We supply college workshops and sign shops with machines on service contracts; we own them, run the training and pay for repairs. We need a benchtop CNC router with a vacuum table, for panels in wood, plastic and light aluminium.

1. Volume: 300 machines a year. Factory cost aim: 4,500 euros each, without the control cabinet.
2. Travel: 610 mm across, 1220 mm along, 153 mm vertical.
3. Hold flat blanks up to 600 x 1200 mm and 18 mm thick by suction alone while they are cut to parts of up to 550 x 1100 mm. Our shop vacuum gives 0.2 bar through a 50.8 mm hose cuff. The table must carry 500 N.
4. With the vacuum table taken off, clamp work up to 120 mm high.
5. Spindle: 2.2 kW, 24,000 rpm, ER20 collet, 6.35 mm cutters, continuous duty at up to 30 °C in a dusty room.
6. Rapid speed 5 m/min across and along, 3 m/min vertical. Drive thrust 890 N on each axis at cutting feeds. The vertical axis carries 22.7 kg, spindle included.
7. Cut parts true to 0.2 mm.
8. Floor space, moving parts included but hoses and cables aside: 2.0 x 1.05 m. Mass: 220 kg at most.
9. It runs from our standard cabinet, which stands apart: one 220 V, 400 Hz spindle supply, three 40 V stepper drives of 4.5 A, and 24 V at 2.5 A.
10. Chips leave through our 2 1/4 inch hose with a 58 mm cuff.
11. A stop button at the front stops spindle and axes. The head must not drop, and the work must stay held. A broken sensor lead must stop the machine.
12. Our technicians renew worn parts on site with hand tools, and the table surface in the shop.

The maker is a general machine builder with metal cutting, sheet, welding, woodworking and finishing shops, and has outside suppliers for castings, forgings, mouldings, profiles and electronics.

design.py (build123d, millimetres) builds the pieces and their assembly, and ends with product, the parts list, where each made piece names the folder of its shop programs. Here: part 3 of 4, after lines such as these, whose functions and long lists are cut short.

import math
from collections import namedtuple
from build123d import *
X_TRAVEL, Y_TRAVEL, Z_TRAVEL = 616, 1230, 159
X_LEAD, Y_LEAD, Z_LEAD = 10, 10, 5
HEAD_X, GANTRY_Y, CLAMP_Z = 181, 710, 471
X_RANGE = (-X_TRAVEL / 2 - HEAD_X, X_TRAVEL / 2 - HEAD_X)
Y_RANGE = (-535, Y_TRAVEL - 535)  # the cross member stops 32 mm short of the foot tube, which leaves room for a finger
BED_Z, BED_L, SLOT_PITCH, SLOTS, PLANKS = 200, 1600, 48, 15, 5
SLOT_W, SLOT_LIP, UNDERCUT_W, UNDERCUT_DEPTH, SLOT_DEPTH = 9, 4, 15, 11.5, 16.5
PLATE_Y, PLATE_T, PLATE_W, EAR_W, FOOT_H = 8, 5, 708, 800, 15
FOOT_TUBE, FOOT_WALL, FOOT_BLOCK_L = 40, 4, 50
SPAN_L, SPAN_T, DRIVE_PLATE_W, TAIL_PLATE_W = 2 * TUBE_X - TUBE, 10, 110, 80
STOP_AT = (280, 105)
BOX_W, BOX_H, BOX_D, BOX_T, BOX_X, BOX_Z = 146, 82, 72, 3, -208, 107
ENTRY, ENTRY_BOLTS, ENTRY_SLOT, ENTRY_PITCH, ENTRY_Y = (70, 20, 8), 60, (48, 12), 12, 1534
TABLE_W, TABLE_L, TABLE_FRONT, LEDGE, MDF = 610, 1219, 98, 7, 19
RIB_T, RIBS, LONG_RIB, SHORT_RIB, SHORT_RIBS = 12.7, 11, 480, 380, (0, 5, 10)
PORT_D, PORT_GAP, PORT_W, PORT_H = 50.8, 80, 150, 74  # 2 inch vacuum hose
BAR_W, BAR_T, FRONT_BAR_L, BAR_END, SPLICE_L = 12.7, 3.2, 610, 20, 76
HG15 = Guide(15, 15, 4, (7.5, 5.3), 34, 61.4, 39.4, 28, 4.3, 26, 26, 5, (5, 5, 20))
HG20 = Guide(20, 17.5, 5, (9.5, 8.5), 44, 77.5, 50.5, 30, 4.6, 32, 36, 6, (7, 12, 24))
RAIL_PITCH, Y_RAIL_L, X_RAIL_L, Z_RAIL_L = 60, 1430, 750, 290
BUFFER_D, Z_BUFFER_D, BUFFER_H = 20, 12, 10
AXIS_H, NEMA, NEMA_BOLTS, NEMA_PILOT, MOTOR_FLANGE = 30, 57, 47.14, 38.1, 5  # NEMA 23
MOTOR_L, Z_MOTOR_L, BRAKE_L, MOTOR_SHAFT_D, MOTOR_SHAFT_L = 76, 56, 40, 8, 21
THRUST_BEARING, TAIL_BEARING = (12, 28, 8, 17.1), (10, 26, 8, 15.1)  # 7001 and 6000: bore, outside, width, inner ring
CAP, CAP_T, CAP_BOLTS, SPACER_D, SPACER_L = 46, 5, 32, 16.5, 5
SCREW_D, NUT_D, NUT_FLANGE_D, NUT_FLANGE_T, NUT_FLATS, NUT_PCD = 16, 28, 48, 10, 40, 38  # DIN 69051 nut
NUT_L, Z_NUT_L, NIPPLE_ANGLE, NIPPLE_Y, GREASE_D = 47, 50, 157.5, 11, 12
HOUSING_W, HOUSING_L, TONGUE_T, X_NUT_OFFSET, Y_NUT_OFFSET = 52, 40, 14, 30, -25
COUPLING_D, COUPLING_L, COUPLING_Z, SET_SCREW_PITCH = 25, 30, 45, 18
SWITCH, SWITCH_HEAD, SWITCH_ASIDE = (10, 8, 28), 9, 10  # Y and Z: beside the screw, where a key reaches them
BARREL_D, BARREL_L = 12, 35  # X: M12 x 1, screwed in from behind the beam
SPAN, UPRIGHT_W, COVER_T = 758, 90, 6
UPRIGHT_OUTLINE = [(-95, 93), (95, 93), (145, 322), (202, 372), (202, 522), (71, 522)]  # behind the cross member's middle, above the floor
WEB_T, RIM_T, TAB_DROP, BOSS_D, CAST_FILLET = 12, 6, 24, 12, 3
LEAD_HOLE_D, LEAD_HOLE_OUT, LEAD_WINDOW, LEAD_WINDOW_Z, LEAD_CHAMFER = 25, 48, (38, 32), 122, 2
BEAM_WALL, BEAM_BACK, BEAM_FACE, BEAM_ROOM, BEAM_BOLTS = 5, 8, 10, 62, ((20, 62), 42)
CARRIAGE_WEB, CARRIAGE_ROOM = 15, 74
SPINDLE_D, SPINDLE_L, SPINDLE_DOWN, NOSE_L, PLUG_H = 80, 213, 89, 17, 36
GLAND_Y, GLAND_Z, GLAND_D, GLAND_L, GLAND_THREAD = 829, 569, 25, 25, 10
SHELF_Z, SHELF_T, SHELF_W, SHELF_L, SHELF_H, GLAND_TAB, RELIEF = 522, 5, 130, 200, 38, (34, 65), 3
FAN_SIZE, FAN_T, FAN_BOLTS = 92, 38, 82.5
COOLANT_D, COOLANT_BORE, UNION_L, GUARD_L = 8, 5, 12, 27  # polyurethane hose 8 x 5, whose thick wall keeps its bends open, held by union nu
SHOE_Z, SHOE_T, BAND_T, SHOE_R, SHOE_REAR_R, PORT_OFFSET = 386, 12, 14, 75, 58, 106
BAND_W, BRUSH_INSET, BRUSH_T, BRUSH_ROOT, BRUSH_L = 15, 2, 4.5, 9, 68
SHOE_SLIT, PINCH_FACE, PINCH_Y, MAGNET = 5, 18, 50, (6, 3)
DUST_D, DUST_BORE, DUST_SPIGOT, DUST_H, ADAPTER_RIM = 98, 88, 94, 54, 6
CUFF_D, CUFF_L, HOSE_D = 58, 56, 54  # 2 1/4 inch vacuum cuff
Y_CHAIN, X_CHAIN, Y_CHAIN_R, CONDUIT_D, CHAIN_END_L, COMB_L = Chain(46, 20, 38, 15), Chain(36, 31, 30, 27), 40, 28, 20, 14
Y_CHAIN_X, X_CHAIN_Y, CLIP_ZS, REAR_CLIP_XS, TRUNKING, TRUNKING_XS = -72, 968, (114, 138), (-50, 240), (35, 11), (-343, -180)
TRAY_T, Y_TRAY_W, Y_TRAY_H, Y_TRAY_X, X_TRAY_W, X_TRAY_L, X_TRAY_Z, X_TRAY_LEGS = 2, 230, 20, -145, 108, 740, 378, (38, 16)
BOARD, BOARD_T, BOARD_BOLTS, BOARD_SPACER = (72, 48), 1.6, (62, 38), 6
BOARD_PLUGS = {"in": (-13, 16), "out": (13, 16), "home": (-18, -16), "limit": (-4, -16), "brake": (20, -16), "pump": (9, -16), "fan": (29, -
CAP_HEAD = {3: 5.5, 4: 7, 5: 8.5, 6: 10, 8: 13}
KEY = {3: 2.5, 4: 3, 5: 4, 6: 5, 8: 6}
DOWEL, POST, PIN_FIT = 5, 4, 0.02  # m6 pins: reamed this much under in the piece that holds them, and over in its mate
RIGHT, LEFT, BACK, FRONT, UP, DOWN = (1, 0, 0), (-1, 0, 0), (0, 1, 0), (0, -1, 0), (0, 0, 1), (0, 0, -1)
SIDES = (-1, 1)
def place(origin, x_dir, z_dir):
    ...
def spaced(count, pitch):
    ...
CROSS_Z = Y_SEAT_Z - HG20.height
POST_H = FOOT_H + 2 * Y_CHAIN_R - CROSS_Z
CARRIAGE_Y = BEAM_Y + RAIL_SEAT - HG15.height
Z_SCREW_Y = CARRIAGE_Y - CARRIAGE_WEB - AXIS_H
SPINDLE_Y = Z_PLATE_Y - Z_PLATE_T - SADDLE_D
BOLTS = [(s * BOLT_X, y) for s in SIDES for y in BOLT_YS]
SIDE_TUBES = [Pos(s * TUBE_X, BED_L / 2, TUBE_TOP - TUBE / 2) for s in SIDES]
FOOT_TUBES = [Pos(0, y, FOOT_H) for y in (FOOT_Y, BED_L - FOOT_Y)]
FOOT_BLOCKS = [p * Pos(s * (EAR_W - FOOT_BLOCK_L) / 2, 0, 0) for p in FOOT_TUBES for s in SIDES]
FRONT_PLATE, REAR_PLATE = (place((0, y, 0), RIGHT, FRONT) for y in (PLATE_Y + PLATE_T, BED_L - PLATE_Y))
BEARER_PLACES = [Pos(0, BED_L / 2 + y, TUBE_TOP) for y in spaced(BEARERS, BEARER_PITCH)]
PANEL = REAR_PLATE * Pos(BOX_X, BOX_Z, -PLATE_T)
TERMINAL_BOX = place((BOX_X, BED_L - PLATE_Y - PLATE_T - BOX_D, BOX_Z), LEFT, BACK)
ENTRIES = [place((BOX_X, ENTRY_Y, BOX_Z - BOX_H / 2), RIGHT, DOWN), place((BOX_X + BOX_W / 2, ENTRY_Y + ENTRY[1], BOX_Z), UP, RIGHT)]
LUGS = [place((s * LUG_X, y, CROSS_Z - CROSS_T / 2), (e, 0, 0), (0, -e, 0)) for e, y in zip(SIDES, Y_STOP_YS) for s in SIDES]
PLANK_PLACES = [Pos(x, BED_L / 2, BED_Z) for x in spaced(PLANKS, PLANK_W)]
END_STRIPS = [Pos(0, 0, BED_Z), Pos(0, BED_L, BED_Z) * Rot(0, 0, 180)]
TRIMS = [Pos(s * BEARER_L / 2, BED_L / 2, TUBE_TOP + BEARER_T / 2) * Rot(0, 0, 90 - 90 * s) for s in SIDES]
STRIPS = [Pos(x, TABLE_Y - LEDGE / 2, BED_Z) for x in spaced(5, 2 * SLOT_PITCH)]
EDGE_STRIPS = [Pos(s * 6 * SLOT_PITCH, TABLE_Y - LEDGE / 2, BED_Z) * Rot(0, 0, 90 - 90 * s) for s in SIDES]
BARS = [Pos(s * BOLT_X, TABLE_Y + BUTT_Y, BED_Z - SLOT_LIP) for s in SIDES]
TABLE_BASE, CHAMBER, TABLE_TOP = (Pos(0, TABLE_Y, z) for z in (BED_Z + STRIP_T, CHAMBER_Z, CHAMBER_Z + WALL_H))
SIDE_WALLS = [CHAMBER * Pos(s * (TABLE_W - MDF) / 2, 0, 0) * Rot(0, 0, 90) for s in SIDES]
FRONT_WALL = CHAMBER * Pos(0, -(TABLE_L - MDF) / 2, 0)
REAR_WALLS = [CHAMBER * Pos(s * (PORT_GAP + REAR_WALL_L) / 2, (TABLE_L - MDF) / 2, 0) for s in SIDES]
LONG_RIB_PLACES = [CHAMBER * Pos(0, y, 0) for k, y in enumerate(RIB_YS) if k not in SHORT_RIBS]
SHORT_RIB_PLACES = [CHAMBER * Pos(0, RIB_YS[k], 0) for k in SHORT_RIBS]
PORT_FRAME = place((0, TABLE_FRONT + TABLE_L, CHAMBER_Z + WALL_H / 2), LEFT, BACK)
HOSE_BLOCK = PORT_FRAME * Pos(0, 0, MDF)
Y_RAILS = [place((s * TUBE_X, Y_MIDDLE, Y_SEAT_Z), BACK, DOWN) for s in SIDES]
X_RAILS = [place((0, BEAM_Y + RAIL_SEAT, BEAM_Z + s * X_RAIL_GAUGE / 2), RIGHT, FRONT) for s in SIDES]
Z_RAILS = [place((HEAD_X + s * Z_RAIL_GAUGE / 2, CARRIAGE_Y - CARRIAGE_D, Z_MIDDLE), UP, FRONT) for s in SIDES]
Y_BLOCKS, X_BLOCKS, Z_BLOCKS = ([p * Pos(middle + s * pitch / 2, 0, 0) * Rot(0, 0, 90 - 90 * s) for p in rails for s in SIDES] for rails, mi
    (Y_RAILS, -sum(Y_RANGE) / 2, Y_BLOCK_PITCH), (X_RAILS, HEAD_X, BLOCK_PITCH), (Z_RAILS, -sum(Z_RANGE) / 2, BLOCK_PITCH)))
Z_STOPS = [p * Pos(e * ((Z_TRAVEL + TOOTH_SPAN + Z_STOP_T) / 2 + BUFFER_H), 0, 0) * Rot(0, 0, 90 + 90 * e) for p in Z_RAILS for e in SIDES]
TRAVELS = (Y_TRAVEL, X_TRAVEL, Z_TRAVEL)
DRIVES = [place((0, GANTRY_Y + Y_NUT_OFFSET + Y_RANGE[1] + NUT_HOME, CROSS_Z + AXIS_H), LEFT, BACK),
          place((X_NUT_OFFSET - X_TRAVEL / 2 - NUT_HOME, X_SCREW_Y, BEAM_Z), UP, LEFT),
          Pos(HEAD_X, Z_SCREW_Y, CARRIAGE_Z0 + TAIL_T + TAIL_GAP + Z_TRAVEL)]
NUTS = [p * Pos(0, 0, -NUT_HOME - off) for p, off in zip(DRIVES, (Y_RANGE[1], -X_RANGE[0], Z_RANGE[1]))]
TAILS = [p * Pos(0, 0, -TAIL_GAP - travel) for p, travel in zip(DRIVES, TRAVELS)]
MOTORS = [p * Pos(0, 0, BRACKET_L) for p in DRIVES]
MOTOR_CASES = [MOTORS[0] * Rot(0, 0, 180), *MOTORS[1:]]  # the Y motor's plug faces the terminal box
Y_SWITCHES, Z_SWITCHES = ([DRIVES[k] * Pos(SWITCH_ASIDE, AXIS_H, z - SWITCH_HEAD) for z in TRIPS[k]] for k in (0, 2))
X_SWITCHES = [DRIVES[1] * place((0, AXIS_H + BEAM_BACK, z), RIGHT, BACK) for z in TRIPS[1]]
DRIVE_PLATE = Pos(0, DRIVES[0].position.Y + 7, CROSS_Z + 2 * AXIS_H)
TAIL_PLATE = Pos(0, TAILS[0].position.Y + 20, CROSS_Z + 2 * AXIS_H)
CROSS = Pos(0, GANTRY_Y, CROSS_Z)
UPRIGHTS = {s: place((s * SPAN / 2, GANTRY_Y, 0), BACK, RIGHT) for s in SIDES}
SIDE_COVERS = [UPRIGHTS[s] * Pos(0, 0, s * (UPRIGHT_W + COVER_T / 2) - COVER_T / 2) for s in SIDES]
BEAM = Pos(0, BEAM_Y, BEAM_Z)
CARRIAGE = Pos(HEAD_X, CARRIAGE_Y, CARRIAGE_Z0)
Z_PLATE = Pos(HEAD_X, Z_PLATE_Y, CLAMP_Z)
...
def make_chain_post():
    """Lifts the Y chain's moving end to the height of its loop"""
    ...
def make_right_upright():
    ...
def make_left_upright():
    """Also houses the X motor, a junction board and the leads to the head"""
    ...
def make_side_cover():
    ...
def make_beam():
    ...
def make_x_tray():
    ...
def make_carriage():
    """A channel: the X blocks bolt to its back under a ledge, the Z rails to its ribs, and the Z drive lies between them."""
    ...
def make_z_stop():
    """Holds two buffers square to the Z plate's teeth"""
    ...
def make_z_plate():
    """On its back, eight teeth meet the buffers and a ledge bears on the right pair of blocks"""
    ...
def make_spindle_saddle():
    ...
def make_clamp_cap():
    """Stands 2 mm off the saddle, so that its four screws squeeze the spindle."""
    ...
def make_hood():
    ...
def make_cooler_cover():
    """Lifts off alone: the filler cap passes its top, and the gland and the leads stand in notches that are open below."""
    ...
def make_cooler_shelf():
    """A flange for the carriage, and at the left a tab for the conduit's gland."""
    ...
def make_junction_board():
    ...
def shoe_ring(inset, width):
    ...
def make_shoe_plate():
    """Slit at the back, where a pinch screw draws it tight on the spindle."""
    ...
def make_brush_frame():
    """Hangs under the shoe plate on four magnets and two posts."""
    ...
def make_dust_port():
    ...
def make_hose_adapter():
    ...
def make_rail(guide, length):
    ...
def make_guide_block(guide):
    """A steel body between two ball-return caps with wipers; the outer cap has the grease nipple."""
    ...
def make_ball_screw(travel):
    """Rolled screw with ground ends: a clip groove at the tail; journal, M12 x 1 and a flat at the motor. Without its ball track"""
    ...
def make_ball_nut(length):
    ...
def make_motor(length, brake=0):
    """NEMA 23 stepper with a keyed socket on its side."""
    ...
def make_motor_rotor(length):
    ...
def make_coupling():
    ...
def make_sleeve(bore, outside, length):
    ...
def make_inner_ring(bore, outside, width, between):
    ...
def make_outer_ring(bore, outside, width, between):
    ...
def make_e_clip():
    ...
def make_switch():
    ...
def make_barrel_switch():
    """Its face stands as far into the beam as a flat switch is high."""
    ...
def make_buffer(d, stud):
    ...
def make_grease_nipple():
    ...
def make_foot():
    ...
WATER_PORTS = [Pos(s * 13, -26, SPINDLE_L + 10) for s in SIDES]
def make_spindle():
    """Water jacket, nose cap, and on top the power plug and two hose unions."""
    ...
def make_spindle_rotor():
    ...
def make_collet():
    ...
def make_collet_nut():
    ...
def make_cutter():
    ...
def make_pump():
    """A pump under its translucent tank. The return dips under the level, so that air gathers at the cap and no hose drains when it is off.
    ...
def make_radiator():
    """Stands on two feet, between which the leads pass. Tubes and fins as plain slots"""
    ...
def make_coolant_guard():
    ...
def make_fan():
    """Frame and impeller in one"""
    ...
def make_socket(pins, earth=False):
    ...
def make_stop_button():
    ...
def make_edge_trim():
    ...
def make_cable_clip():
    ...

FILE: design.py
def make_ring_terminal():
    with BuildPart() as terminal:
        disc(10, 0, 0.8)
        slab(-2.5, 2.5, -8, 0, 0, 0.8)
        slab(-2.5, 2.5, -16, -8, 0, 4)
        disc(5.3, 0, 0.8, mode=Mode.SUBTRACT)
    return terminal.part


def make_gland():
    with BuildPart() as gland:
        disc(GLAND_D, -GLAND_THREAD, 0)
        hexagon(32, 0, 7)
        disc(CONDUIT_D + 6, 7, GLAND_L)
        disc(20, -GLAND_THREAD, GLAND_L, mode=Mode.SUBTRACT)
    return gland.part


def make_cable_entry():
    """Two halves, whose inserts squeeze the leads' sheaths; drawn as one"""
    with BuildPart() as entry:
        with BuildSketch():
            RectangleRounded(*ENTRY[:2], 4)
            with GridLocations(ENTRY_PITCH, 0, 4, 1):
                Circle(4, mode=Mode.SUBTRACT)
        extrude(amount=ENTRY[2])
        drill(ENTRY_HOLES)
    return entry.part


def make_grommet():
    with BuildPart() as grommet:
        turned((21, -13), (LEAD_HOLE_D - 1, -13), (LEAD_HOLE_D + 0.6, -11), (LEAD_HOLE_D + 0.6, -0.5), (30, -0.5), (30, 1.5), (21, 1.5))
    return grommet.part


def make_chain_end(chain):
    """The chain leaves toward +x. Each lead is tied to a tooth of the comb behind, where the chain's pull ends; the ties are left out"""
    with BuildPart() as end:
        with BuildSketch(Plane.YZ):
            patch(-chain.width / 2 - 11, chain.width / 2 + 11, 0, 4)
            RectangleRounded(chain.width, chain.height, 3, align=(Align.CENTER, Align.MIN))
            with Locations((0, chain.height / 2)):
                RectangleRounded(chain.bore_w, chain.bore_h, 3, mode=Mode.SUBTRACT)
        extrude(amount=CHAIN_END_L / 2, both=True)
        for y in spaced(5, chain.bore_w / 5):
            slab(-CHAIN_END_L / 2 - COMB_L, -CHAIN_END_L / 2, y - 1.5, y + 1.5, 0, 2)
        drill(chain_end_holes(chain))
    return end.part


def make_trunking():
    """Channel and lid in one"""
    width, height = TRUNKING
    with BuildPart() as trunking:
        slab(*TRUNKING_XS, -width / 2, width / 2, 0, height)
        slab(*TRUNKING_XS, 1 - width / 2, width / 2 - 1, 1, height - 1, Mode.SUBTRACT)
    return trunking.part


def make_brush():
    """The bristles, which bend aside on the work, as one band"""
    with BuildPart() as brush:
        extrude(Plane.XY.offset(BRUSH_ROOT - BAND_T) * shoe_ring(BRUSH_INSET + 0.1, BRUSH_T - 0.2), BRUSH_ROOT, dir=DOWN)
        extrude(Plane.XY.offset(-BAND_T) * shoe_ring(0.5, BRUSH_T + BRUSH_INSET), BRUSH_L, dir=DOWN)
        drill(BRUSH_SCREW._replace(d=3.2))
    return brush.part


def make_cuff(spigot):
    with BuildPart() as cuff:
        ribs = [(spigot + grow, z + rise) for z in range(CUFF_L - 32, CUFF_L, 8) for grow, rise in ((3, 0), (5, 2), (5, 4), (3, 6))]
        turned((spigot - 4, -MDF), (spigot - 1, -MDF), (spigot + 0.8, 3 - MDF), (spigot + 0.8, 0), (spigot + 3, 0), *ribs, (spigot + 3, CUFF_L), (spigot - 4, CUFF_L))
    return cuff.part


# ---------------------------------------------------------------- fasteners


def make_cap_screw(m, length):
    head = CAP_HEAD[m]
    with BuildPart() as screw:
        turned((0, -length), (m - 1, -length), (m, 0.5 - length), (m, 0), (head, 0), (head, 0.9 * m), (head - 0.2 * m, m), (0, m))
        hexagon(KEY[m], 0.45 * m, m, Mode.SUBTRACT)
    return screw.part


def make_button_screw(m, length):
    with BuildPart() as screw:
        turned((0, -length), (m - 1, -length), (m, 0.5 - length), (m, 0), (1.9 * m, 0), (1.9 * m, 0.08 * m), (1.72 * m, 0.22 * m), (1.3 * m, 0.42 * m), (0.8 * m, 0.55 * m), (0, 0.55 * m))
        hexagon(KEY[m - 1], 0.2 * m, m, Mode.SUBTRACT)
    return screw.part


def make_countersunk_screw(m, length):
    with BuildPart() as screw:
        turned((0, -length), (m - 0.8, -length), (m, 0.4 - length), (m, -0.62 * m), (2.24 * m, 0), (0, 0))
        hexagon(KEY[m - 1], -0.44 * m, 0, Mode.SUBTRACT)
    return screw.part


def make_set_screw(m, length):
    with BuildPart() as screw:
        turned((0, -length), (m - 1, -length), (m, 0.5 - length), (m, 0), (0, 0))
        hexagon(m / 2, -2.3, 0, Mode.SUBTRACT)
    return screw.part


def make_wood_screw(d, length):
    with BuildPart() as screw:
        turned((0, -length), (0.3, -length), (d, 1.2 * d - length), (d, -d / 2), (2 * d, 0), (0, 0))
        slab(-1, 1, -1, 1, -1.2, 0, Mode.SUBTRACT)  # square drive
    return screw.part


def make_tapping_screw(d, length):
    with BuildPart() as screw:
        turned((0, -length), (0.6, -length), (d, 2.3 - length), (d, 0), (5.5, 0), (5.5, 1.4), (3.6, 2.4), (0, 2.4))
        slab(-1.4, 1.4, -0.35, 0.35, 1.1, 3, Mode.SUBTRACT)
        slab(-0.35, 0.35, -1.4, 1.4, 1.1, 3, Mode.SUBTRACT)
    return screw.part


def make_nut(m, flats, height):
    with BuildPart() as nut:
        hexagon(flats, 0, height)
        disc(m, 0, height, mode=Mode.SUBTRACT)
    return nut.part


def make_locking_nut():
    with BuildPart() as nut:
        hexagon(7, 0, 3.2)
        turned((0, 3.2), (6.6, 3.2), (5.6, 5), (0, 5))
        disc(4, 0, 5, mode=Mode.SUBTRACT)
    return nut.part


def make_t_nut():
    with BuildPart() as nut:
        slab(-7, 7, -10, 10, -5, 0)
        slab(-4.2, 4.2, -10, 10, 0, 3)
        disc(6, -5, 3, mode=Mode.SUBTRACT)
    return nut.part


def make_pin(d, length):
    with BuildPart() as pin:
        disc(d, 0, length)
        chamfer(pin.edges().filter_by(GeomType.CIRCLE), min(d, length) / 10)
    return pin.part


def make_pull_dowel():
    """Threaded at its outer end, so that it can be drawn out of a blind hole."""
    with BuildPart() as pin:
        add(make_pin(DOWEL, 16))
        disc(3, 11, 16, mode=Mode.SUBTRACT)
    return pin.part


def make_rivet(d, grip):
    with BuildPart() as rivet:
        turned((0, -grip - 1.8), (3.6, -grip - 1.3), (5.25, -grip), (d, -grip), (d, 0), (5.25, 0), (3.6, 1.3), (0, 1.8))
    return rivet.part


# ---------------------------------------------------------------- cable ways

HOSTS = ("frame", "gantry", "carriage")
# Each lead's place in the harness: up and across in a round bundle, and across where they lie side by side.
SPINDLE_LEAD, Z_MOTOR_LEAD, SIGNAL_LEAD, X_MOTOR_LEAD, EARTH_LEAD = (4.5, 0, -8.2), (-1, 5, -1), (-5.5, 0, 5.3), (-1, -5, 11.6), (-8, -5, -13.7)
RISER_X, EXIT_Y, LANE_X = -SPAN / 2 - LEAD_HOLE_OUT, GANTRY_Y + UPRIGHT_OUTLINE[3][0], -190
TUNNEL_X, TUNNEL_Z = RADIATOR.position.X - HEAD_X, SHELF_Z + SHELF_T + 6
SPINDLE_TOP = SPINDLE.position.Z + SPINDLE_L
CONDUIT_END = SPINDLE_TOP + 75


def spot(body, where, point=(0, 0, 0), way=UP):
    """A cable's point and direction, given in the piece at where."""
    frame = Plane(where * Plane(point, z_dir=way).location)
    return [[body, [round(v, 1) for v in frame.origin], [round(v, 3) for v in frame.z_dir]]]


def run(body, *points):
    return [[body, list(point), list(Vector(way).normalized())] for point, way in points]


def shifted(way, *by):
    return [[body, list(Vector(point) + Vector(by)), heading] for body, point, heading in way]


def in_head(*points):
    return shifted(run("carriage", *points), HEAD_X, 0, 0)


def plug(k, name, way=DOWN):
    return spot(HOSTS[k], BOARDS[k], (*BOARD_PLUGS[name], BOARD_T + 6), way)


def motor_plug(k):
    return spot(HOSTS[k], MOTOR_CASES[k], (-NEMA / 2 - 2.5, 13, (MOTOR_L, MOTOR_L, Z_MOTOR_L)[k] - 10), RIGHT)


def socket_pin(k):
    return spot("frame", PANEL, (*SOCKET_TAPS.at[k][:2], 12))


def entry(k, hole, way=UP):
    """Through a hole of one of the terminal box's cable entries: outward, or inward."""
    return [point for z in (-BOX_T, ENTRY[2])[::way[2]] for point in spot("frame", ENTRIES[k], (spaced(4, ENTRY_PITCH)[hole], 0, z), way)]


def lug(k, way=BACK):
    return spot(HOSTS[(0, 0, 0, 1, 1, 2)[k]], EARTHS[k], (0, -16, 2.6), way)


def union(body, where, way):
    return spot(body, where, (0, 0, UNION_L), way)


def cable(d, finish, *ways):
    return {"d": d, "finish": finish, "through": [point for way in ways for point in way]}


def twin(*ways):
    """A red and a black wire side by side."""
    return [cable(1.5, finish, *[shifted(way, *[s / 2] * 3) for way in ways]) for s, finish in zip(SIDES, ("red plastic", "black plastic"))]


def y_loop(flat):
    """Through the Y chain, which stands under the bed and bends round the cross member's rear edge."""
    fixed, moving = (p.position + Vector(flat, CHAIN_END_L / 2, Y_CHAIN.height / 2) for p in Y_CHAIN_ENDS)
    bend = moving.Y + Y_RANGE[1] / 2 + 15
    return [*run("frame", (fixed, BACK), ((fixed.X, bend, fixed.Z), BACK), ((fixed.X, bend + Y_CHAIN_R, fixed.Z + Y_CHAIN_R), UP), ((fixed.X, bend, moving.Z), FRONT)), *run("gantry", (moving, FRONT))]


def x_loop(a=0, b=0):
    """Through the X chain behind the beam."""
    fixed, moving = (p.position + Vector(CHAIN_END_L / 2, -b, X_CHAIN.height / 2) for p in X_CHAIN_ENDS)
    bend, radius = moving.X + X_RANGE[1] / 2 + 25, (moving.Z - fixed.Z) / 2 - a
    return [*run("gantry", ((fixed.X, fixed.Y, fixed.Z + a), RIGHT), ((bend, fixed.Y, fixed.Z + a), RIGHT), ((bend + radius, fixed.Y, (fixed.Z + moving.Z) / 2), UP), ((bend, fixed.Y, moving.Z - a), LEFT)),
            *run("carriage", ((moving.X, moving.Y, moving.Z - a), LEFT))]


def to_upright(flat):
    """Along the tray, through the chain, in trunking between the left blocks, and into the left upright."""
    lane, chain, turn, y = LANE_X - flat, Y_CHAIN_X + flat, Y_CHAIN_ENDS[0].position.Y - 40, GANTRY_Y - flat
    low, duct = FOOT_H + 5, CROSS_Z + TRUNKING[1] / 2
    return [*run("frame", ((lane, 1400, low), FRONT), ((lane, turn, low), FRONT), (((lane + chain) / 2, turn - (chain - lane) / 2, low), RIGHT), ((chain, turn, low + 3), BACK)), *y_loop(flat),
            *run("gantry", ((chain, Y_CHAIN_ENDS[1].position.Y - CHAIN_END_L, CROSS_Z + POST_H + 9), FRONT), ((-125, y, 83), (-1, 0, -0.5)), ((TRUNKING_XS[1] + 5, y, duct), LEFT), ((TRUNKING_XS[0] + 1, y, duct), LEFT),
                 ((10 - SPAN / 2, y, 93), UP), ((-SPAN / 2 - WEB_T - 2, y, LEAD_WINDOW_Z), LEFT), ((RISER_X + 4, y + 4, 155), (0, 0.25, 1)))]


def from_box(hole, flat):
    """Down from the terminal box to the tray, and on to the left upright."""
    x = BOX_X + spaced(4, ENTRY_PITCH)[hole]
    return [*entry(0, hole), *run("frame", ((x, ENTRY_Y - 34, FOOT_H + 5), FRONT)), *to_upright(flat)]


def to_head(a, b, flat):
    """Out of the upright's back, along the beam, and under the radiator."""
    z = SHELF_Z + SHELF_T + X_CHAIN.height / 2 - a
    return [*run("gantry", ((RISER_X + b, EXIT_Y - 18, X_CHAIN_Z + 2 + a), BACK), ((RISER_X + b, EXIT_Y + 3, X_CHAIN_Z + 2 + a), BACK), ((RISER_X + 56, X_CHAIN_Y - b, X_CHAIN_Z + a), RIGHT)), *x_loop(a, b),
            *in_head(((25, X_CHAIN_Y - b, z), LEFT), ((TUNNEL_X + flat, 938, TUNNEL_Z), FRONT), ((TUNNEL_X + flat, 872, TUNNEL_Z), FRONT))]


def x_switch_lead(k):
    (x, y, z), (a, b) = (X_SWITCHES[k] * Pos(0, 0, BARREL_L - BEAM_BACK - SWITCH[1])).position, (5, 6.5 * SIDES[k])
    return run("gantry", ((x, y, z), BACK), ((x - 14, y + 14, z - 10 * k), LEFT), ((RISER_X + 30, 935 - b, X_CHAIN_Z + 12), LEFT),
               ((RISER_X + b, EXIT_Y + 3, X_CHAIN_Z + 2 + a), FRONT), ((RISER_X + b, EXIT_Y - 18, X_CHAIN_Z + 2 + a), FRONT), ((RISER_X - 18, 800 - 6 * k, 310), (0, -0.3, -1)), ((RISER_X - 8, 778 - 14 * k, 255), (0.3, -0.2, -1)))


def y_switch_lead(k):
    """The home switch's lead goes over the drive plate, the limit switch's in clips along the left tube."""
    y, z = Y_SWITCHES[k].position.Y - SWITCH[2] / 2, CROSS_Z + 2 * AXIS_H - 4
    home = [((-28, y - 18, 126), (-1, 0, 0.4)), ((-45, y - 2, 133), BACK), ((-60, 1490, 133), (-0.4, 1, 0))]
    limit = [((-25, y - 15, z), LEFT), ((-270, y - 15, z - 2), LEFT), ((-296, y + 11, CLIP_ZS[0]), BACK), ((-296, 1475, CLIP_ZS[0] - 2), BACK), ((-270, 1503, 126), RIGHT), ((-135, 1503, 126), RIGHT)]
    return run("frame", ((-SWITCH_ASIDE, y, z), FRONT), *(home, limit)[k], ((-105 - 4 * k, 1535, 116 - 10 * k), BACK)) + entry(1, 2 - k, DOWN)


def z_switch_lead(k):
    z, y, x = Z_SWITCHES[k].position.Z - SWITCH[2] / 2, CARRIAGE_Y - CARRIAGE_WEB - 4, 30 + 3.2 * k
    return in_head(((SWITCH_ASIDE, y, z), DOWN), (((x + SWITCH_ASIDE) / 2, y, z - (x - SWITCH_ASIDE) / 2), RIGHT), ((x, y - 3, z), UP), ((x, y - 3, 574), UP), ((x, y + 7, 584), BACK), ((x, CARRIAGE_Y + 2, 584), BACK), ((8 - 10 * k, 824 + 4 * k, 598), (-1, 0, 0.5)))


HOSE_WAY = [*run("z slide", ((HEAD_X, SPINDLE_Y - PORT_OFFSET, CUFF.position.Z + CUFF_L), UP), ((125, 554, 608), (-1, 0, 0.85)), ((20, 556, 640), LEFT)),
            *run("gantry", ((-310, 570, 560), LEFT), ((-455, 585, 598), (-1, 0.1, 0.55))), *run("frame", ((-565, 600, 715), (-0.5, 0, 1)))]
CONDUIT_WAY = [*spot("carriage", GLAND, (0, 0, GLAND_L)), *run("carriage", ((-5, 805, 577), (-1, -0.55, 0.25)), ((-68, 725, 635), (0, -0.7, 1))),
               *run("z slide", ((HEAD_X - 95, 665, 724), RIGHT), ((HEAD_X - 6, SPINDLE_Y, CONDUIT_END), (0.5, 0, -1)))]
THROUGH_CONDUIT = spot("carriage", GLAND, (0, 0, -GLAND_THREAD)) + CONDUIT_WAY

# The control cabinet stands apart and is left out; its five cables and the stop loop end at the sockets of the terminal box,
# and its own earth wire of 2.5 mm2 at the screw beside them. Bonds of 1.5 mm2 lead from the frame to the gantry and on to the carriage.
# The leads in the drag chains are of chain quality, rated for a bend radius of five diameters.
# Each kind of socket has its own pattern of pins, so that no plug fits another supply.
#   220 V 400 Hz 7.5 A, inverter with overload trip, behind a 16 A breaker:  spindle socket, shielded 4 x 1 mm2, to the spindle.
#     Its earth core ends on the spindle's body, and so earths the Z slide.
#   40 V, a stepper driver each, set to 3 A a phase on Z and 4.2 on X and Y:  motor sockets 1 to Z, 2 to X, 3 to Y, 4 x 0.75 mm2.
#   24 V 2.5 A, cabinet supply:  signal socket, 7 x 0.34 mm2, to the junction boards 1, 2 and 3 in a row. Each feeds its slide's two
#     normally closed switches in series from a 0.5 A fuse, and returns them on one controller input, which is high only while all is well.
#     On board 3 that fuse also feeds the brake (0.2 A, a controller output), and one of 1.1 A the pump (0.3 A), the fan (0.5 A) and the
#     coolant guard. The guard's line enables the inverter and the feed: no flow, coolant over 60 C or a broken core stops both.
#     The sockets for these stay empty on boards 1 and 2. The boards' lamps are for fault finding, with the covers off.
#   Stop loop, 24 V:  stop socket to the mushroom button; open, it drops the contactor ahead of drivers and inverter, and the brake closes.
CABLES = [
    cable(HOSE_D, "#2e2f2b plastic", HOSE_WAY),  # the first metre of the dust hose, which hangs free from a duct overhead and is not fast to gantry or frame

    cable(PORT_D - 4, "#2e2f2b plastic", spot("frame", HOSE_BLOCK, (0, 0, MDF + CUFF_L)), run("frame", ((0, BED_L + 20, BED_Z + 28), (0, 1, -0.2)))),  # the start of the hose to the shop vacuum
    cable(CONDUIT_D, "black plastic", CONDUIT_WAY),
    cable(X_CHAIN.bore_w, "black plastic", x_loop()),  # drag chain, without its links
    *[cable(Y_CHAIN.height, "black plastic", y_loop(flat)) for flat in spaced(3, (Y_CHAIN.width - Y_CHAIN.height) / 2)],  # drag chain 15 x 38, R40, as three strands that fill its outline
    cable(8, "black rubber", socket_pin(0), from_box(3, SPINDLE_LEAD[2]), run("gantry", ((RISER_X, 808, 310), (0, 0.5, 1))), to_head(*SPINDLE_LEAD),
          in_head(((-25, 858, TUNNEL_Z + 1), (0, -1, 0.2)), ((-32, 837, 555), (-0.6, -0.3, 1))), shifted(THROUGH_CONDUIT, 0, 4.7, 0), spot("z slide", SPINDLE, (0, 0, SPINDLE_L + PLUG_H), DOWN)),
    cable(2.5, "green plastic", socket_pin(0), run("frame", ((BOX_X + 30, 1574, BOX_Z - 19), LEFT)), lug(1)),
    cable(2.5, "green plastic", lug(2, FRONT), run("frame", ((-124, 1572, 71), (-0.5, -1, 0)), ((-152, 1528, 46), (-0.4, -1, -0.8)), ((-170, 1480, FOOT_H + 5), FRONT)), to_upright(EARTH_LEAD[2]),
          run("gantry", ((RISER_X + 4, 735, 230), (0, 0.1, 1)), ((RISER_X + 22, 770, 305), (0.3, 0.4, 1))), lug(3)),
    cable(2.5, "green plastic", lug(4, FRONT), run("gantry", ((RISER_X + 22, 822, 314), (-1, 0.5, 0)), ((RISER_X + 8, 834, 332), (-0.2, 0.5, 1))), to_head(*EARTH_LEAD),
          in_head(((-44, 826, TUNNEL_Z + 2), (-0.3, -1, 0.2)), ((-50, 810, 556), (0, -0.4, 1))), lug(5)),
    cable(6, "grey plastic", socket_pin(3), entry(1, 0), motor_plug(0)),
    cable(6, "grey plastic", socket_pin(2), from_box(0, X_MOTOR_LEAD[2]), run("gantry", ((RISER_X - 22, 820, 310), (0, 0.6, 1))), motor_plug(1)),
    cable(6, "grey plastic", socket_pin(1), from_box(2, Z_MOTOR_LEAD[2]), run("gantry", ((RISER_X + 6, 816, 310), (0, 0.5, 1))), to_head(*Z_MOTOR_LEAD),
          in_head(((-19, 840, TUNNEL_Z), FRONT), ((-25, 818, 562), (-0.2, 0, 1)), ((-31, CARRIAGE_Y, 587), FRONT), ((-32.5, 784, 587), FRONT), ((-32.7, 767, 606), UP), ((-32.7, Z_SCREW_Y + 13, 717), UP))),
    cable(6, "blue plastic", socket_pin(4), plug(0, "in")),
    cable(6, "blue plastic", plug(0, "out", UP), run("frame", ((BOX_X - 10, 1553, 102), DOWN)), from_box(1, SIGNAL_LEAD[2]), run("gantry", ((RISER_X - 16, 755, 235), (0, 0.4, 1))), plug(1, "in")),
    cable(6, "blue plastic", plug(1, "out", UP), run("gantry", ((RISER_X - 10, 760, 305), (0, 0.7, 1))), to_head(*SIGNAL_LEAD), in_head(((-9, 839, 562), UP), ((-11, 839, 612), UP)), plug(2, "in")),
    cable(5, "yellow plastic", socket_pin(5), entry(1, 3), run("frame", *[((x + 12 * s, BED_L - PLATE_Y - PLATE_T - 4, CLIP_ZS[1]), RIGHT) for s, x in zip(SIDES, REAR_CLIP_XS)],
          *[((SPAN_L / 2 - 4, y, CLIP_ZS[1]), FRONT) for y in (1535, 105)]),
          spot("frame", seats(STOP_HOLE, [FRONT_PLATE])[0], (0, 0, -45))),
    *[cable(3, "black rubber", way(k), plug(axis, name)) for axis, way in enumerate((y_switch_lead, x_switch_lead, z_switch_lead)) for k, name in enumerate(("home", "limit"))],
    *twin(plug(2, "brake", UP), in_head(((-10, 820, 594), (1, 0, -0.1)), ((32, CARRIAGE_Y + 1, 590), FRONT), ((32.5, 784, 590), FRONT), ((32.7, 772, 602), UP), ((32.7, 772, 726), UP), ((30, Z_SCREW_Y + 5, 746), FRONT))),
    *twin(plug(2, "pump", UP), in_head(((10, 832, 590), (1, 0, -0.3))), spot("carriage", PUMP, (0, -40, 40), DOWN)),
    *twin(plug(2, "fan", UP), spot("carriage", FAN, (-42, 26, FAN_T), DOWN)),
    *twin(plug(2, "guard", UP), in_head(((-53, 838, 650), (0, 1, 0.3))), spot("carriage", GUARD, (-11, 0, 18), RIGHT)),
    # Coolant: pump, spindle jacket, guard, radiator, and back to the tank. With 25 l/s of air the radiator passes 14 W/K,
    # and so sheds the 390 W that the spindle loses at 2.2 kW with the coolant 28 K over the room.
    cable(COOLANT_D, "white plastic", union("carriage", PUMP * PUMP_PORTS[0], UP), shifted(THROUGH_CONDUIT, -4.5, -2.4, -4.1), union("z slide", SPINDLE * WATER_PORTS[0], DOWN)),
    cable(COOLANT_D, "white plastic", union("carriage", GUARD * Pos(0, 0, GUARD_L), UP), in_head(((-27, 824, 630), DOWN), ((-25, 828, 599), DOWN)), shifted(THROUGH_CONDUIT, 4.5, -2.4, 4.1), union("z slide", SPINDLE * WATER_PORTS[1], DOWN)),
    cable(COOLANT_D, "white plastic", union("carriage", RADIATOR_OUTLET, UP), union("carriage", PUMP * PUMP_PORTS[1], DOWN)),
    # Grease line from the Y nut, between the right blocks, to the nipple under the right upright
    cable(4, "white plastic", spot("gantry", NUTS[0] * Pos(0, 0, (HOUSING_L + NUT_FLANGE_T) / 2) * Rot(0, 0, NIPPLE_ANGLE), (NUT_FLANGE_D / 2 + 5, 0, 0), RIGHT),
          run("gantry", ((130, GANTRY_Y, CROSS_Z + 3), RIGHT), ((335, GANTRY_Y, CROSS_Z + 3), RIGHT)), spot("gantry", GREASE_POINT, (0, 0, -WEB_T))),
]

# ---------------------------------------------------------------- assembly


def copies(piece, *places):
    return [where * piece for group in places for where in group]


def along(places, z):
    return [where * Pos(0, 0, z) for where in places]


def each(patterns, where):
    return [at for holes in patterns for at in seats(holes, [where])]


def named(piece, count, batch=0):
    """The names of a piece's copies, or of one batch of them."""
    return [f"{piece}-{batch * count + k + 1}" for k in range(count)]


def put(names, way, travel=40, **more):
    return {"put": [names] if isinstance(names, str) else names, "from": list(way), "travel": travel, **more}


def via(name, *path):
    return {"put": [name], "path": list(path)}


def made(folder, material, finish, **more):
    return {"folder": folder, "material": material, "finish": finish, **more}


def unit(name, finish, material, grams, **more):
    return {"bought": name, "finish": finish, "material": material, "grams": grams, **more}


def male(d, pitch, z0, z1):
    return [{"male": True, "d": d, "pitch": pitch, "from": [0, 0, z0], "to": [0, 0, z1]}]


def female(*patterns):
    return [{"male": False, "d": h.d, "pitch": thread_pitch(h), "from": list(at), "to": list(Vector(at) + Vector(h.way) * h.depth)} for h in patterns for at in h.at]


AXES = "YXZ"
STATORS, ROTORS = ("Stepper-1", "Stepper-2", "Z stepper-1"), ("Stepper rotor-1", "Stepper rotor-2", "Z stepper rotor-1")
HOUSINGS = ("Nut housing-1", "X nut housing-1", "Nut housing-2")


def batch(k, counts):
    return [name for piece, count in counts.items() for name in named(piece, count, k)]


def drive_fixed(k):
    return [STATORS[k], *batch(k, {"Drive bracket": 1, "Bearing cap": 1, "Cap screw": 4, "Thrust outer ring": 2, "Motor screw": 4, "Tail block": 1, "Tail outer ring": 1, "Bracket screw": 6,
                                   "Bracket dowel": 2, "Junction board": 1, "Board spacer": 4, "Board screw": 4})]


def drive_turning(k):
    return [f"{AXES[k]} ball screw-1", ROTORS[k], *batch(k, {"Thrust inner ring": 2, "Bearing spacer": 1, "Lock nut": 1, "Coupling": 1, "Coupling screw": 2, "Tail inner ring": 1, "Tail clip": 1})]


def drive_moving(k):
    return [f"{AXES[k]} ball nut-1", HOUSINGS[k], *named("Flange screw", 6, k)]


def drive_steps(k):
    """A drive set is built on the bench, along its screw."""
    frame, n = Plane(DRIVES[k]), k + 1
    motor, tail, side = ([round(v) for v in way] for way in (frame.z_dir, -frame.z_dir, -frame.y_dir))
    return {"group": f"{AXES[k]} drive", "steps": [
        {"put": [f"{AXES[k]} ball screw-1", f"{AXES[k]} ball nut-1"]}, put(HOUSINGS[k], tail, TRAVELS[k] + 90), put(named("Flange screw", 6, k), motor, 25), put(f"Bearing cap-{n}", motor, 60),
        *[put([f"Thrust inner ring-{b}", f"Thrust outer ring-{b}"], motor, 55) for b in (2 * k + 1, 2 * k + 2)],
        put(f"Drive bracket-{n}", motor, 55), put(named("Cap screw", 4, k), tail, 20), put(f"Bearing spacer-{n}", motor, 60), put(f"Lock nut-{n}", motor, 60), put(f"Coupling-{n}", motor, 50),
        put([STATORS[k], ROTORS[k]], motor, 30), put(named("Motor screw", 4, k), motor, 120), put(named("Coupling screw", 2, k), side, 35),
        put([f"Tail inner ring-{n}", f"Tail outer ring-{n}"], tail, 20), put(f"Tail clip-{n}", [round(v) for v in -frame.x_dir], 25),
        *([] if AXES[k] == "X" else [put(f"Tail block-{n}", tail, 20)])]}


def rail_steps(axis, way, holes, rails, blocks, shove):
    """Each rail comes with its two blocks, which are pushed aside for the screws under them."""
    steps = []
    for k, rail in enumerate(rails):
        pair, centres = named(f"{axis} block", 2, k), [(rail.inverse() * p).position.X for p in blocks[2 * k:2 * k + 2]]
        screws = dict(zip(named(f"{axis} rail screw", len(holes.at), k), holes.at))
        covered = [name for name, at in screws.items() if abs(at[0] - sum(centres) / 2) < shove]
        steps += [put([f"{axis} rail-{k + 1}", *pair], way), put([name for name in screws if name not in covered], way)]
        for name in covered:
            off = screws[name][0] - sum(centres) / 2
            steps.append(put(name, way, aside={block: Plane(rail).x_dir * (off - math.copysign(shove, off)) for block in pair}))
    return steps


def board_steps(k, way, travel):
    return [put(names, way, travel) for names in (named("Board spacer", 4, k), f"Junction board-{k + 1}", named("Board screw", 4, k))]


def earth_steps(k, way, travel):
    screw = f"Earth screw-{k + 1}" if k < 3 else f"Earth bond screw-{k - 2}"
    return [put(name, way, travel) for name in (f"Earth lock washer-{k + 1}", f"Earth lug-{k + 1}", screw)]


STEEL, ALLOY, PROFILE, SHEET_ALLOY = "mild steel S235", "aluminium 6061-T6", "aluminium 6063-T6", "aluminium 5052-H32"
BLACK, GREY, LIGHT, FIBRE = "black paint", "#565754 paint", "#c4c0b4 paint", "MDF"

if __name__ == "__main__":
    m3x10, m3x12, m4x12, m4x16, m4x20, m4x30, m4x45, m5x16, m5x20, m6x25, m6x30, m6x100, m8x25, m8x35 = (
        make_cap_screw(*size) for size in ((3, 10), (3, 12), (4, 12), (4, 16), (4, 20), (4, 30), (4, 45), (5, 16), (5, 20), (6, 25), (6, 30), (6, 100), (8, 25), (8, 35)))
    b4x8, b4x10, b4x12, b4x16, b4x45, b5x12, b5x16 = (make_button_screw(*size) for size in ((4, 8), (4, 10), (4, 12), (4, 16), (4, 45), (5, 12), (5, 16)))
    dowel, trim_screw, small_block = make_pin(DOWEL, 14), make_wood_screw(3, 50), make_guide_block(HG15)
    bracket_screws = seats(DRIVE_PLATE_HOLES[0], [DRIVE_PLATE]) + seats(TAIL_PLATE_HOLES[0], [TAIL_PLATE]) + each(BEAM_DRIVE_HOLES[::2], BEAM) + each(CARRIAGE_DRIVE_HOLES[::2], CARRIAGE)
    chain_bolts = seats(Y_TRAY_BOLTS, [Y_TRAY]) + seats(X_TRAY_BOLTS, [X_TRAY])
    sockets = seats(SOCKET_TAPS, [PANEL])
    thrust = [p * Pos(0, 0, k * THRUST_BEARING[2]) for p in DRIVES for k in range(2)]

    assembly = Compound(children=[
        *copies(make_side_tube(), SIDE_TUBES),  # Side tube
        *copies(make_rail_pad(), Y_RAILS),  # Rail pad
        *copies(make_stop_lug(), LUGS[:2]),  # Stop lug
        *copies(make_rear_stop_lug(), LUGS[2:]),  # Rear stop lug
        *copies(make_bearer(), BEARER_PLACES),  # Bearer
        DRIVE_PLATE * make_drive_plate(),  # Drive plate-1
        TAIL_PLATE * make_tail_plate(),  # Tail plate-1
        FRONT_PLATE * make_front_plate(),  # Front plate-1
        REAR_PLATE * make_rear_plate(),  # Rear plate-1
        TERMINAL_BOX * make_terminal_box(),  # Terminal box-1
        *copies(make_cable_entry(), ENTRIES),  # Cable entry
        *copies(b4x12, seats(ENTRY_HOLES, ENTRIES)),  # Entry screw
        PANEL * make_socket_panel(),  # Socket panel-1
        *copies(b4x10, seats(PANEL_HOLES, [PANEL])),  # Panel screw
        *copies(make_foot_tube(), FOOT_TUBES),  # Foot tube
        *copies(make_foot_block(), FOOT_BLOCKS),  # Foot block
        *copies(make_foot(), along(FOOT_BLOCKS, -FOOT_H)),  # Levelling foot
        *copies(make_nut(12, 18, 10.8), along(FOOT_BLOCKS, FOOT_TUBE)),  # Foot nut
        sockets[0] * make_socket(3, earth=True),  # Spindle socket-1
        *copies(make_socket(4), sockets[1:4]),  # Motor socket
        sockets[4] * make_socket(7),  # Signal socket-1
        sockets[5] * make_socket(2),  # Stop socket-1
        *copies(make_sleeve(5.3, 10, 0.6), EARTHS),  # Earth lock washer
        *copies(make_ring_terminal(), along(EARTHS, 0.6)),  # Earth lug
        *copies(make_button_screw(5, 6), along(EARTHS[:3], 1.4)),  # Earth screw
        *copies(make_button_screw(5, 10), along(EARTHS[3:], 1.4)),  # Earth bond screw
        *copies(make_stop_button(), seats(STOP_HOLE, [FRONT_PLATE])),  # Stop button
        FRONT_PLATE * Pos(*STOP_AT, -6) * make_nut(22, 27, 6),  # Stop button nut-1
        Y_TRAY * make_y_tray(),  # Y tray-1
        *copies(b4x8, seats(Y_TRAY_HOLES, [Y_TRAY]), seats(X_TRAY_HOLES, [X_TRAY])),  # Tray screw
        *copies(make_bed_plank(), PLANK_PLACES),  # Bed plank
        *copies(m5x20, seats(PLANK_SCREWS, PLANK_PLACES)),  # Plank screw
        *copies(make_end_strip(), END_STRIPS),  # End strip
        *copies(b5x16, seats(END_HOLES, END_STRIPS)),  # End strip screw
        *copies(make_side_trim(), TRIMS),  # Side trim
        *copies(b4x10, seats(TRIM_HOLES, TRIMS)),  # Side trim screw
        *copies(make_spoil_strip(), STRIPS),  # Spoil strip
        *copies(make_edge_strip(), EDGE_STRIPS),  # Edge strip
        *copies(m6x25, seats(STRIP_HOLES, STRIPS + EDGE_STRIPS)),  # Strip screw
        *copies(make_t_nut(), [Pos(0, y, -SLOT_LIP) * p for _, y, _ in STRIP_HOLES.at for p in STRIPS + EDGE_STRIPS]),  # T-nut
        *copies(make_front_nut_bar(), BARS),  # Front nut bar
        *copies(make_rear_nut_bar(), BARS),  # Rear nut bar
        *copies(make_splice(), BARS),  # Splice
        *copies(make_rivet(3, 2 * BAR_T), seats(SPLICE_HOLES, BARS, BAR_T)),  # Rivet
        TABLE_BASE * make_table_base(),  # Table base-1
        *copies(make_side_wall(), SIDE_WALLS),  # Side wall
        FRONT_WALL * make_front_wall(),  # Front wall-1
        *copies(make_rear_wall(), REAR_WALLS),  # Rear wall
        *copies(make_long_rib(), LONG_RIB_PLACES),  # Long rib
        *copies(make_short_rib(), SHORT_RIB_PLACES),  # Short rib
        *copies(make_bolt_block(), [CHAMBER * Pos(x, y, z) for z in (0, MDF) for x, y in BOLTS]),  # Bolt block
        *copies(trim_screw, *[seats(holes, places) for holes, places in BATTENS]),  # Trim screw
        TABLE_TOP * make_table_top(),  # Table top-1
        PORT_FRAME * make_port_frame(),  # Port frame-1
        HOSE_BLOCK * make_hose_block(),  # Hose block-1
        *copies(trim_screw, seats(HOSE_BLOCK_HOLES, [HOSE_BLOCK])),  # Hose block screw
        HOSE_BLOCK * Pos(0, 0, MDF) * make_cuff(PORT_D),  # Vacuum cuff-1
        *copies(make_sleeve(6.4, 12, 1.6), seats(TOP_BOLT_HOLES, [TABLE_TOP])),  # Table washer
        *copies(m6x100, seats(TOP_BOLT_HOLES, [TABLE_TOP], 1.6)),  # Table bolt
        *copies(make_rail(HG20, Y_RAIL_L), Y_RAILS),  # Y rail
        *copies(make_rail(HG15, X_RAIL_L), X_RAILS),  # X rail
        *copies(make_rail(HG15, Z_RAIL_L), Z_RAILS),  # Z rail
        *copies(m5x16, seats(Y_RAIL_HOLES, Y_RAILS)),  # Y rail screw
        *copies(m4x16, seats(X_RAIL_HOLES, X_RAILS)),  # X rail screw
        *copies(m4x16, seats(Z_RAIL_HOLES, Z_RAILS)),  # Z rail screw
        *copies(make_guide_block(HG20), Y_BLOCKS),  # Y block
        *copies(small_block, X_BLOCKS),  # X block
        *copies(small_block, Z_BLOCKS),  # Z block
        *copies(m5x20, seats(CROSS_BLOCK_HOLES, [CROSS])),  # Y block screw
        *copies(m4x12, each(CARRIAGE_BLOCK_HOLES, CARRIAGE)),  # X block screw
        *copies(m4x12, seats(Z_BLOCK_HOLES, [Z_PLATE])),  # Z block screw
        *copies(make_z_stop(), Z_STOPS),  # Z stop
        *copies(m4x20, seats(Z_STOP_HOLES, Z_STOPS)),  # Z stop screw
        *copies(make_buffer(BUFFER_D, 6), LUGS, *[seats(X_BUFFER_TAPS[s], [UPRIGHTS[s]]) for s in SIDES]),  # Buffer
        *copies(make_buffer(Z_BUFFER_D, 4), seats(Z_STOP_TAPS, Z_STOPS)),  # Z buffer
        DRIVES[0] * make_ball_screw(Y_TRAVEL),  # Y ball screw-1
        DRIVES[1] * make_ball_screw(X_TRAVEL),  # X ball screw-1
        DRIVES[2] * make_ball_screw(Z_TRAVEL),  # Z ball screw-1
        NUTS[0] * make_ball_nut(NUT_L),  # Y ball nut-1
        NUTS[1] * make_ball_nut(NUT_L),  # X ball nut-1
        NUTS[2] * make_ball_nut(Z_NUT_L),  # Z ball nut-1
        *copies(make_nut_housing(), NUTS[::2]),  # Nut housing
        NUTS[1] * make_x_nut_housing(),  # X nut housing-1
        *copies(m5x20, seats(NUT_HOLES, NUTS)),  # Flange screw
        *copies(m5x20, seats(CROSS_NUT_HOLES, [CROSS]), seats(Z_NUT_HOLES, [Z_PLATE]), each(CARRIAGE_NUT_HOLES, CARRIAGE)),  # Housing screw
        *copies(make_drive_bracket(), DRIVES),  # Drive bracket
        *copies(make_tail_block(), TAILS),  # Tail block
        *copies(m5x20, bracket_screws),  # Bracket screw
        *copies(make_pull_dowel(), seats(BRACKET_DOWELS, DRIVES, -BRACKET_DOWELS.depth)),  # Bracket dowel
        *copies(make_bearing_cap(), DRIVES),  # Bearing cap
        *copies(make_countersunk_screw(4, 12), seats(CAP_HOLES, DRIVES)),  # Cap screw
        *copies(make_inner_ring(*THRUST_BEARING), thrust),  # Thrust inner ring
        *copies(make_outer_ring(*THRUST_BEARING), thrust),  # Thrust outer ring
        *copies(make_bearing_spacer(), along(DRIVES, 2 * THRUST_BEARING[2])),  # Bearing spacer
        *copies(make_nut(12, 18, 6), along(DRIVES, 2 * THRUST_BEARING[2] + SPACER_L)),  # Lock nut
        *copies(make_inner_ring(*TAIL_BEARING), along(TAILS, -TAIL_BEARING[2])),  # Tail inner ring
        *copies(make_outer_ring(*TAIL_BEARING), along(TAILS, -TAIL_BEARING[2])),  # Tail outer ring
        *copies(make_e_clip(), along(TAILS, -TAIL_BEARING[2] - 1)),  # Tail clip
        *copies(make_coupling(), along(DRIVES, COUPLING_Z)),  # Coupling
        *copies(make_set_screw(4, 8), [p * place((0, 0.5 - d / 2 - 8, COUPLING_Z + z), RIGHT, FRONT) for p in DRIVES for d, z in zip((TAIL_BEARING[0], MOTOR_SHAFT_D), spaced(2, SET_SCREW_PITCH))]),  # Coupling screw
        *copies(make_motor(MOTOR_L), MOTOR_CASES[:2]),  # Stepper
        *copies(make_motor_rotor(MOTOR_L), MOTORS[:2]),  # Stepper rotor
        MOTORS[2] * make_motor(Z_MOTOR_L, BRAKE_L),  # Z stepper-1
        MOTORS[2] * make_motor_rotor(Z_MOTOR_L),  # Z stepper rotor-1
        *copies(m5x16, seats(MOTOR_HOLES, MOTORS)),  # Motor screw
        *copies(make_switch(), Y_SWITCHES, Z_SWITCHES),  # Proximity switch
        *copies(m3x10, seats(SWITCH_HOLES, Y_SWITCHES + Z_SWITCHES)),  # Switch screw
        *copies(make_barrel_switch(), X_SWITCHES),  # X switch
        *copies(make_nut(BARREL_D, 18, 6), X_SWITCHES),  # X switch nut
        *copies(make_junction_board(), BOARDS),  # Junction board
        *copies(make_sleeve(3.2, 6, BOARD_SPACER), seats(BOARD_HOLES, BOARDS, -BOARD_HOLES.depth)),  # Board spacer
        *copies(m3x12, seats(BOARD_HOLES, BOARDS)),  # Board screw
        CROSS * make_cross_member(),  # Cross member-1
        UPRIGHTS[-1] * make_left_upright(),  # Left upright-1
        UPRIGHTS[1] * make_right_upright(),  # Right upright-1
        *copies(m8x25, *[seats(UPRIGHT_BOLTS[s], [UPRIGHTS[s]]) for s in SIDES]),  # Upright bolt
        *copies(dowel, *[seats(CROSS_DOWELS[s], [CROSS], -8) + seats(BEAM_DOWELS[s], [BEAM], -8) for s in SIDES]),  # Upright dowel
        *copies(make_grommet(), seats(UPRIGHT_LEAD_HOLE, [UPRIGHTS[-1]])),  # Grommet
        GREASE_POINT * make_grease_nipple(),  # Grease nipple-1
        *copies(make_side_cover(), SIDE_COVERS),  # Side cover
        *copies(b4x16, *[seats(COVER_TAPS[s], [UPRIGHTS[s]], COVER_T) for s in SIDES]),  # Side cover screw
        BEAM * make_beam(),  # Beam-1
        X_TRAY * make_x_tray(),  # X tray-1
        *copies(make_chain_end(Y_CHAIN), Y_CHAIN_ENDS),  # Y chain end
        *copies(make_chain_end(X_CHAIN), X_CHAIN_ENDS),  # X chain end
        Y_CHAIN_ENDS[1] * make_chain_post(),  # Chain post-1
        CROSS * make_trunking(),  # Trunking-1
        *copies(m4x45, seats(chain_end_holes(Y_CHAIN), Y_CHAIN_ENDS[1:])),  # Chain screw
        *copies(b4x12, chain_bolts),  # Chain bolt

        *copies(make_locking_nut(), [p * Rot(180, 0, 0) for p in along(chain_bolts, -TRAY_T - 4)]),  # Chain nut
        *copies(make_cable_clip(), CLIPS),  # Cable clip
        CARRIAGE * make_carriage(),  # Carriage-1
        HOOD * make_hood(),  # Hood-1
        COOLER * make_cooler_cover(),  # Cooler cover-1
        COOLER * make_edge_trim(),  # Edge trim-1
        *copies(b4x8, each(HOOD_HOLES, HOOD), each(COOLER_HOLES[::-1], COOLER)),  # Cover screw
        GLAND * make_gland(),  # Conduit gland-1
        GLAND * Pos(0, 0, -SHELF_T - 4) * make_nut(GLAND_D, 30, 4),  # Gland nut-1
        SHELF * make_cooler_shelf(),  # Cooler shelf-1
        *copies(b5x12, seats(SHELF_HOLES, [SHELF])),  # Shelf screw
        PUMP * make_pump(),  # Coolant pump-1
        RADIATOR * make_radiator(),  # Radiator-1
        *copies(b4x12, seats(RADIATOR_BOLTS, [SHELF])),  # Radiator screw
        GUARD * make_coolant_guard(),  # Coolant guard-1
        *copies(b4x8, seats(PUMP_HOLES, [PUMP]), seats(chain_end_holes(X_CHAIN), X_CHAIN_ENDS[1:])),  # Cooler screw
        FAN * make_fan(),  # Fan-1
        *copies(b4x45, seats(FAN_HOLES, [FAN])),  # Fan screw
        Z_PLATE * make_z_plate(),  # Z plate-1
        CLAMP * make_spindle_saddle(),  # Spindle saddle-1
        *copies(m8x35, seats(SADDLE_BOLTS, [CLAMP])),  # Saddle bolt
        *copies(dowel, seats(SADDLE_DOWELS, [CLAMP], -SADDLE_DOWELS.depth)),  # Saddle dowel
        CLAMP * make_clamp_cap(),  # Clamp cap-1
        *copies(m6x30, seats(CLAMP_HOLES, [CLAMP])),  # Clamp screw
        SPINDLE * make_spindle(),  # Spindle-1
        COLLET * make_spindle_rotor(),  # Spindle rotor-1
        COLLET * make_collet(),  # Collet-1
        COLLET * make_collet_nut(),  # Collet nut-1
        COLLET * make_cutter(),  # Cutter-1
        SHOE * make_shoe_plate(),  # Shoe plate-1
        *copies(m4x30, seats(PINCH_HOLES[0], [SHOE])),  # Pinch screw
        *copies(make_pin(POST, 10), seats(SHOE_HOLES[1], [SHOE], -SHOE_HOLES[1].depth)),  # Shoe post
        *copies(make_pin(*MAGNET), each([SHOE_HOLES[0], BAND_HOLES[0]], SHOE)),  # Magnet
        SHOE * make_brush_frame(),  # Brush frame-1
        SHOE * make_brush(),  # Brush-1
        *copies(make_tapping_screw(2.9, 13), seats(BRUSH_SCREW, [SHOE])),  # Brush screw
        DUST_PORT * make_dust_port(),  # Dust port-1
        DUST_PORT * Pos(0, 0, DUST_H) * make_hose_adapter(),  # Hose adapter-1
        CUFF * make_cuff(CUFF_D),  # Dust cuff-1
    ])

    welds = [*[(f"Side tube-{k}", other) for k in (1, 2) for other in (f"Rail pad-{k}", "Drive plate-1", "Tail plate-1", "Front plate-1", "Rear plate-1", *named("Bearer", 4))],
             *[(f"Foot tube-{k + 1}", other) for k, (plate, stop) in enumerate((("Front plate-1", "Stop lug"), ("Rear plate-1", "Rear stop lug"))) for other in (plate, *named(stop, 2), *named("Foot block", 2, k))],
             ("Rear plate-1", "Terminal box-1")]  # MIG fillets
    battens = [*named("Side wall", 2), "Front wall-1", *named("Rear wall", 2), *named("Long rib", len(LONG_RIB_PLACES)), *named("Short rib", len(SHORT_RIBS))]
    glued = [*[(name, board) for name in battens for board in ("Table base-1", "Table top-1")],
             *[pair for low, high in zip(named("Bolt block", 6), named("Bolt block", 6, 1)) for pair in ((low, "Table base-1"), (low, high), (high, "Table top-1"))],
             *[(f"Side wall-{k}", other) for k in (1, 2) for other in ("Front wall-1", f"Rear wall-{k}")],
             ("Port frame-1", "Hose block-1"), ("Dust port-1", "Shoe plate-1"), ("Hose adapter-1", "Dust port-1"), ("Brush-1", "Brush frame-1"),
             ("Edge trim-1", "Cooler cover-1"), ("Trunking-1", "Cross member-1"), *zip(named("Cable clip", 10), [*4 * ["Side tube-1"], *4 * ["Side tube-2"], *2 * ["Rear plate-1"]]),
             *[(name, ring) for k, ring in enumerate(("Shoe plate-1", "Brush frame-1")) for name in named("Magnet", 4, k)]]
    pressed = [*[(name, f"Drive bracket-{k + 1}") for k in range(3) for name in named("Bracket dowel", 2, k)],
               *zip(named("Upright dowel", 6), 2 * ("Cross member-1", "Cross member-1", "Beam-1")),
               *[(name, "Spindle saddle-1") for name in named("Saddle dowel", 2)], *[(name, "Shoe plate-1") for name in named("Shoe post", 2)],
               ("Vacuum cuff-1", "Hose block-1"), ("Dust cuff-1", "Hose adapter-1"), ("Grommet-1", "Left upright-1")]
    guide_15, guide_20 = "profile rail guide HGH15CA on HGR15", "profile rail guide HGH20CA on HGR20"
    stepper, z_stepper = "stepper motor NEMA 23, 76 mm, 2 N m, 4.2 A", "stepper motor NEMA 23, 56 mm, 1.2 N m, 3 A, with 24 V power-off brake"
    spindle = "liquid-cooled spindle motor 80 x 213, ER20, 220 V 2.2 kW 7.5 A, 24000 rpm"
    thrust = "angular contact bearing 7001 2RS, matched back to back, light preload"
    screws = [f"ball screw SFU16{lead:02d} with flanged nut, {travel} travel, ends machined" for lead, travel in zip((Y_LEAD, X_LEAD, Z_LEAD), TRAVELS)]
    standard = {
        "ISO4762 M3x10": ["Switch screw"], "ISO4762 M3x12": ["Board screw"], "ISO4762 M4x12": ["X block screw", "Z block screw"], "ISO4762 M4x16": ["X rail screw", "Z rail screw"],
        "ISO4762 M4x20": ["Z stop screw"], "ISO4762 M4x30": ["Pinch screw"], "ISO4762 M4x45": ["Chain screw"], "ISO7380 M4x12": ["Chain bolt", "Entry screw", "Radiator screw"],
        "ISO10511 M4": ["Chain nut"], "ISO7380 M5x10": ["Earth bond screw"],
        "ISO4762 M5x16": ["Y rail screw", "Motor screw"], "ISO4762 M5x20": ["Plank screw", "Y block screw", "Flange screw", "Housing screw", "Bracket screw"], "ISO4762 M6x25": ["Strip screw"],
        "ISO4762 M6x30": ["Clamp screw"], "ISO4762 M6x100": ["Table bolt"], "ISO4762 M8x25": ["Upright bolt"], "ISO4762 M8x35": ["Saddle bolt"],
        "ISO7380 M4x8": ["Tray screw", "Cover screw", "Cooler screw"], "ISO7380 M4x10": ["Side trim screw", "Panel screw"], "ISO7380 M4x16": ["Side cover screw"], "ISO7380 M4x45": ["Fan screw"],
        "ISO7380 M5x6": ["Earth screw"], "ISO7380 M5x12": ["Shelf screw"], "ISO7380 M5x16": ["End strip screw"], "ISO10642 M4x12": ["Cap screw"], "ISO4026 M4x8": ["Coupling screw"],
        "WOOD 3x50": ["Trim screw", "Hose block screw"], "TAPPING 2.9x13": ["Brush screw"], "RIVET 3x6.4": ["Rivet"], "ISO7089 M6": ["Table washer"], "ISO4032 M12": ["Foot nut"],
        "ISO4035 M12x1": ["Lock nut", "X switch nut"], "DIN6799 8": ["Tail clip"], "ISO2338 5x14": ["Upright dowel", "Saddle dowel"], "ISO2338 4x10": ["Shoe post"], "MAGNET 6x3": ["Magnet"],
        "BEARING 6000": ["Tail inner ring", "Tail outer ring"]}

    bodies = {
        "frame": [],
        "gantry": ["Cross member-1", "Left upright-1", "Right upright-1", "Beam-1", "X tray-1", "Y chain end-2", "X chain end-1", "Chain post-1", "Trunking-1", "Grommet-1", "Grease nipple-1", *drive_moving(0), *drive_fixed(1),
                   *batch(0, {"Y block": 4, "Y block screw": 16, "Housing screw": 4, "Upright bolt": 16, "Upright dowel": 6, "Side cover": 2, "Side cover screw": 12, "X rail": 2,
                              "X rail screw": 2 * len(X_RAIL_HOLES.at), "X switch": 2, "X switch nut": 2, "Chain screw": 2, "Earth bond screw": 2}),
                   *batch(1, {"Buffer": 4, "Tray screw": 4, "Chain bolt": 2, "Chain nut": 2}), *[f"Earth {piece}-{n}" for piece in ("lock washer", "lug") for n in (4, 5)]],
        "carriage": ["Carriage-1", "Hood-1", "Cooler cover-1", "Conduit gland-1", "Gland nut-1", "Cooler shelf-1", "Coolant pump-1", "Radiator-1", "Coolant guard-1", "Fan-1", "X chain end-2", *drive_moving(1), *drive_fixed(2),
                     *batch(0, {"X block": 4, "X block screw": 16, "Z rail": 2, "Z rail screw": 2 * len(Z_RAIL_HOLES.at), "Cover screw": 8, "Shelf screw": 2, "Cooler screw": 4, "Radiator screw": 2, "Fan screw": 4,
                                "Z stop": 4, "Z stop screw": 8, "Z buffer": 8}),
                     *batch(1, {"Proximity switch": 2, "Switch screw": 4}), *named("Housing screw", 2, 4), "Edge trim-1", "Earth lock washer-6", "Earth lug-6", "Earth bond screw-3"],
        "z slide": ["Z plate-1", "Spindle saddle-1", "Clamp cap-1", "Spindle-1", "Shoe plate-1", "Pinch screw-1", "Brush frame-1", "Brush-1", "Brush screw-1", "Dust port-1", "Hose adapter-1", "Dust cuff-1",
                    *drive_moving(2), *named("Housing screw", 4, 1), *batch(0, {"Z block": 4, "Z block screw": 16, "Saddle bolt": 2, "Saddle dowel": 2, "Clamp screw": 4, "Shoe post": 2, "Magnet": 8})],
        "spindle rotor": ["Spindle rotor-1", "Collet-1", "Collet nut-1", "Cutter-1"],
        **{f"{axis} screw": drive_turning(k) for k, axis in enumerate("yxz")},
    }
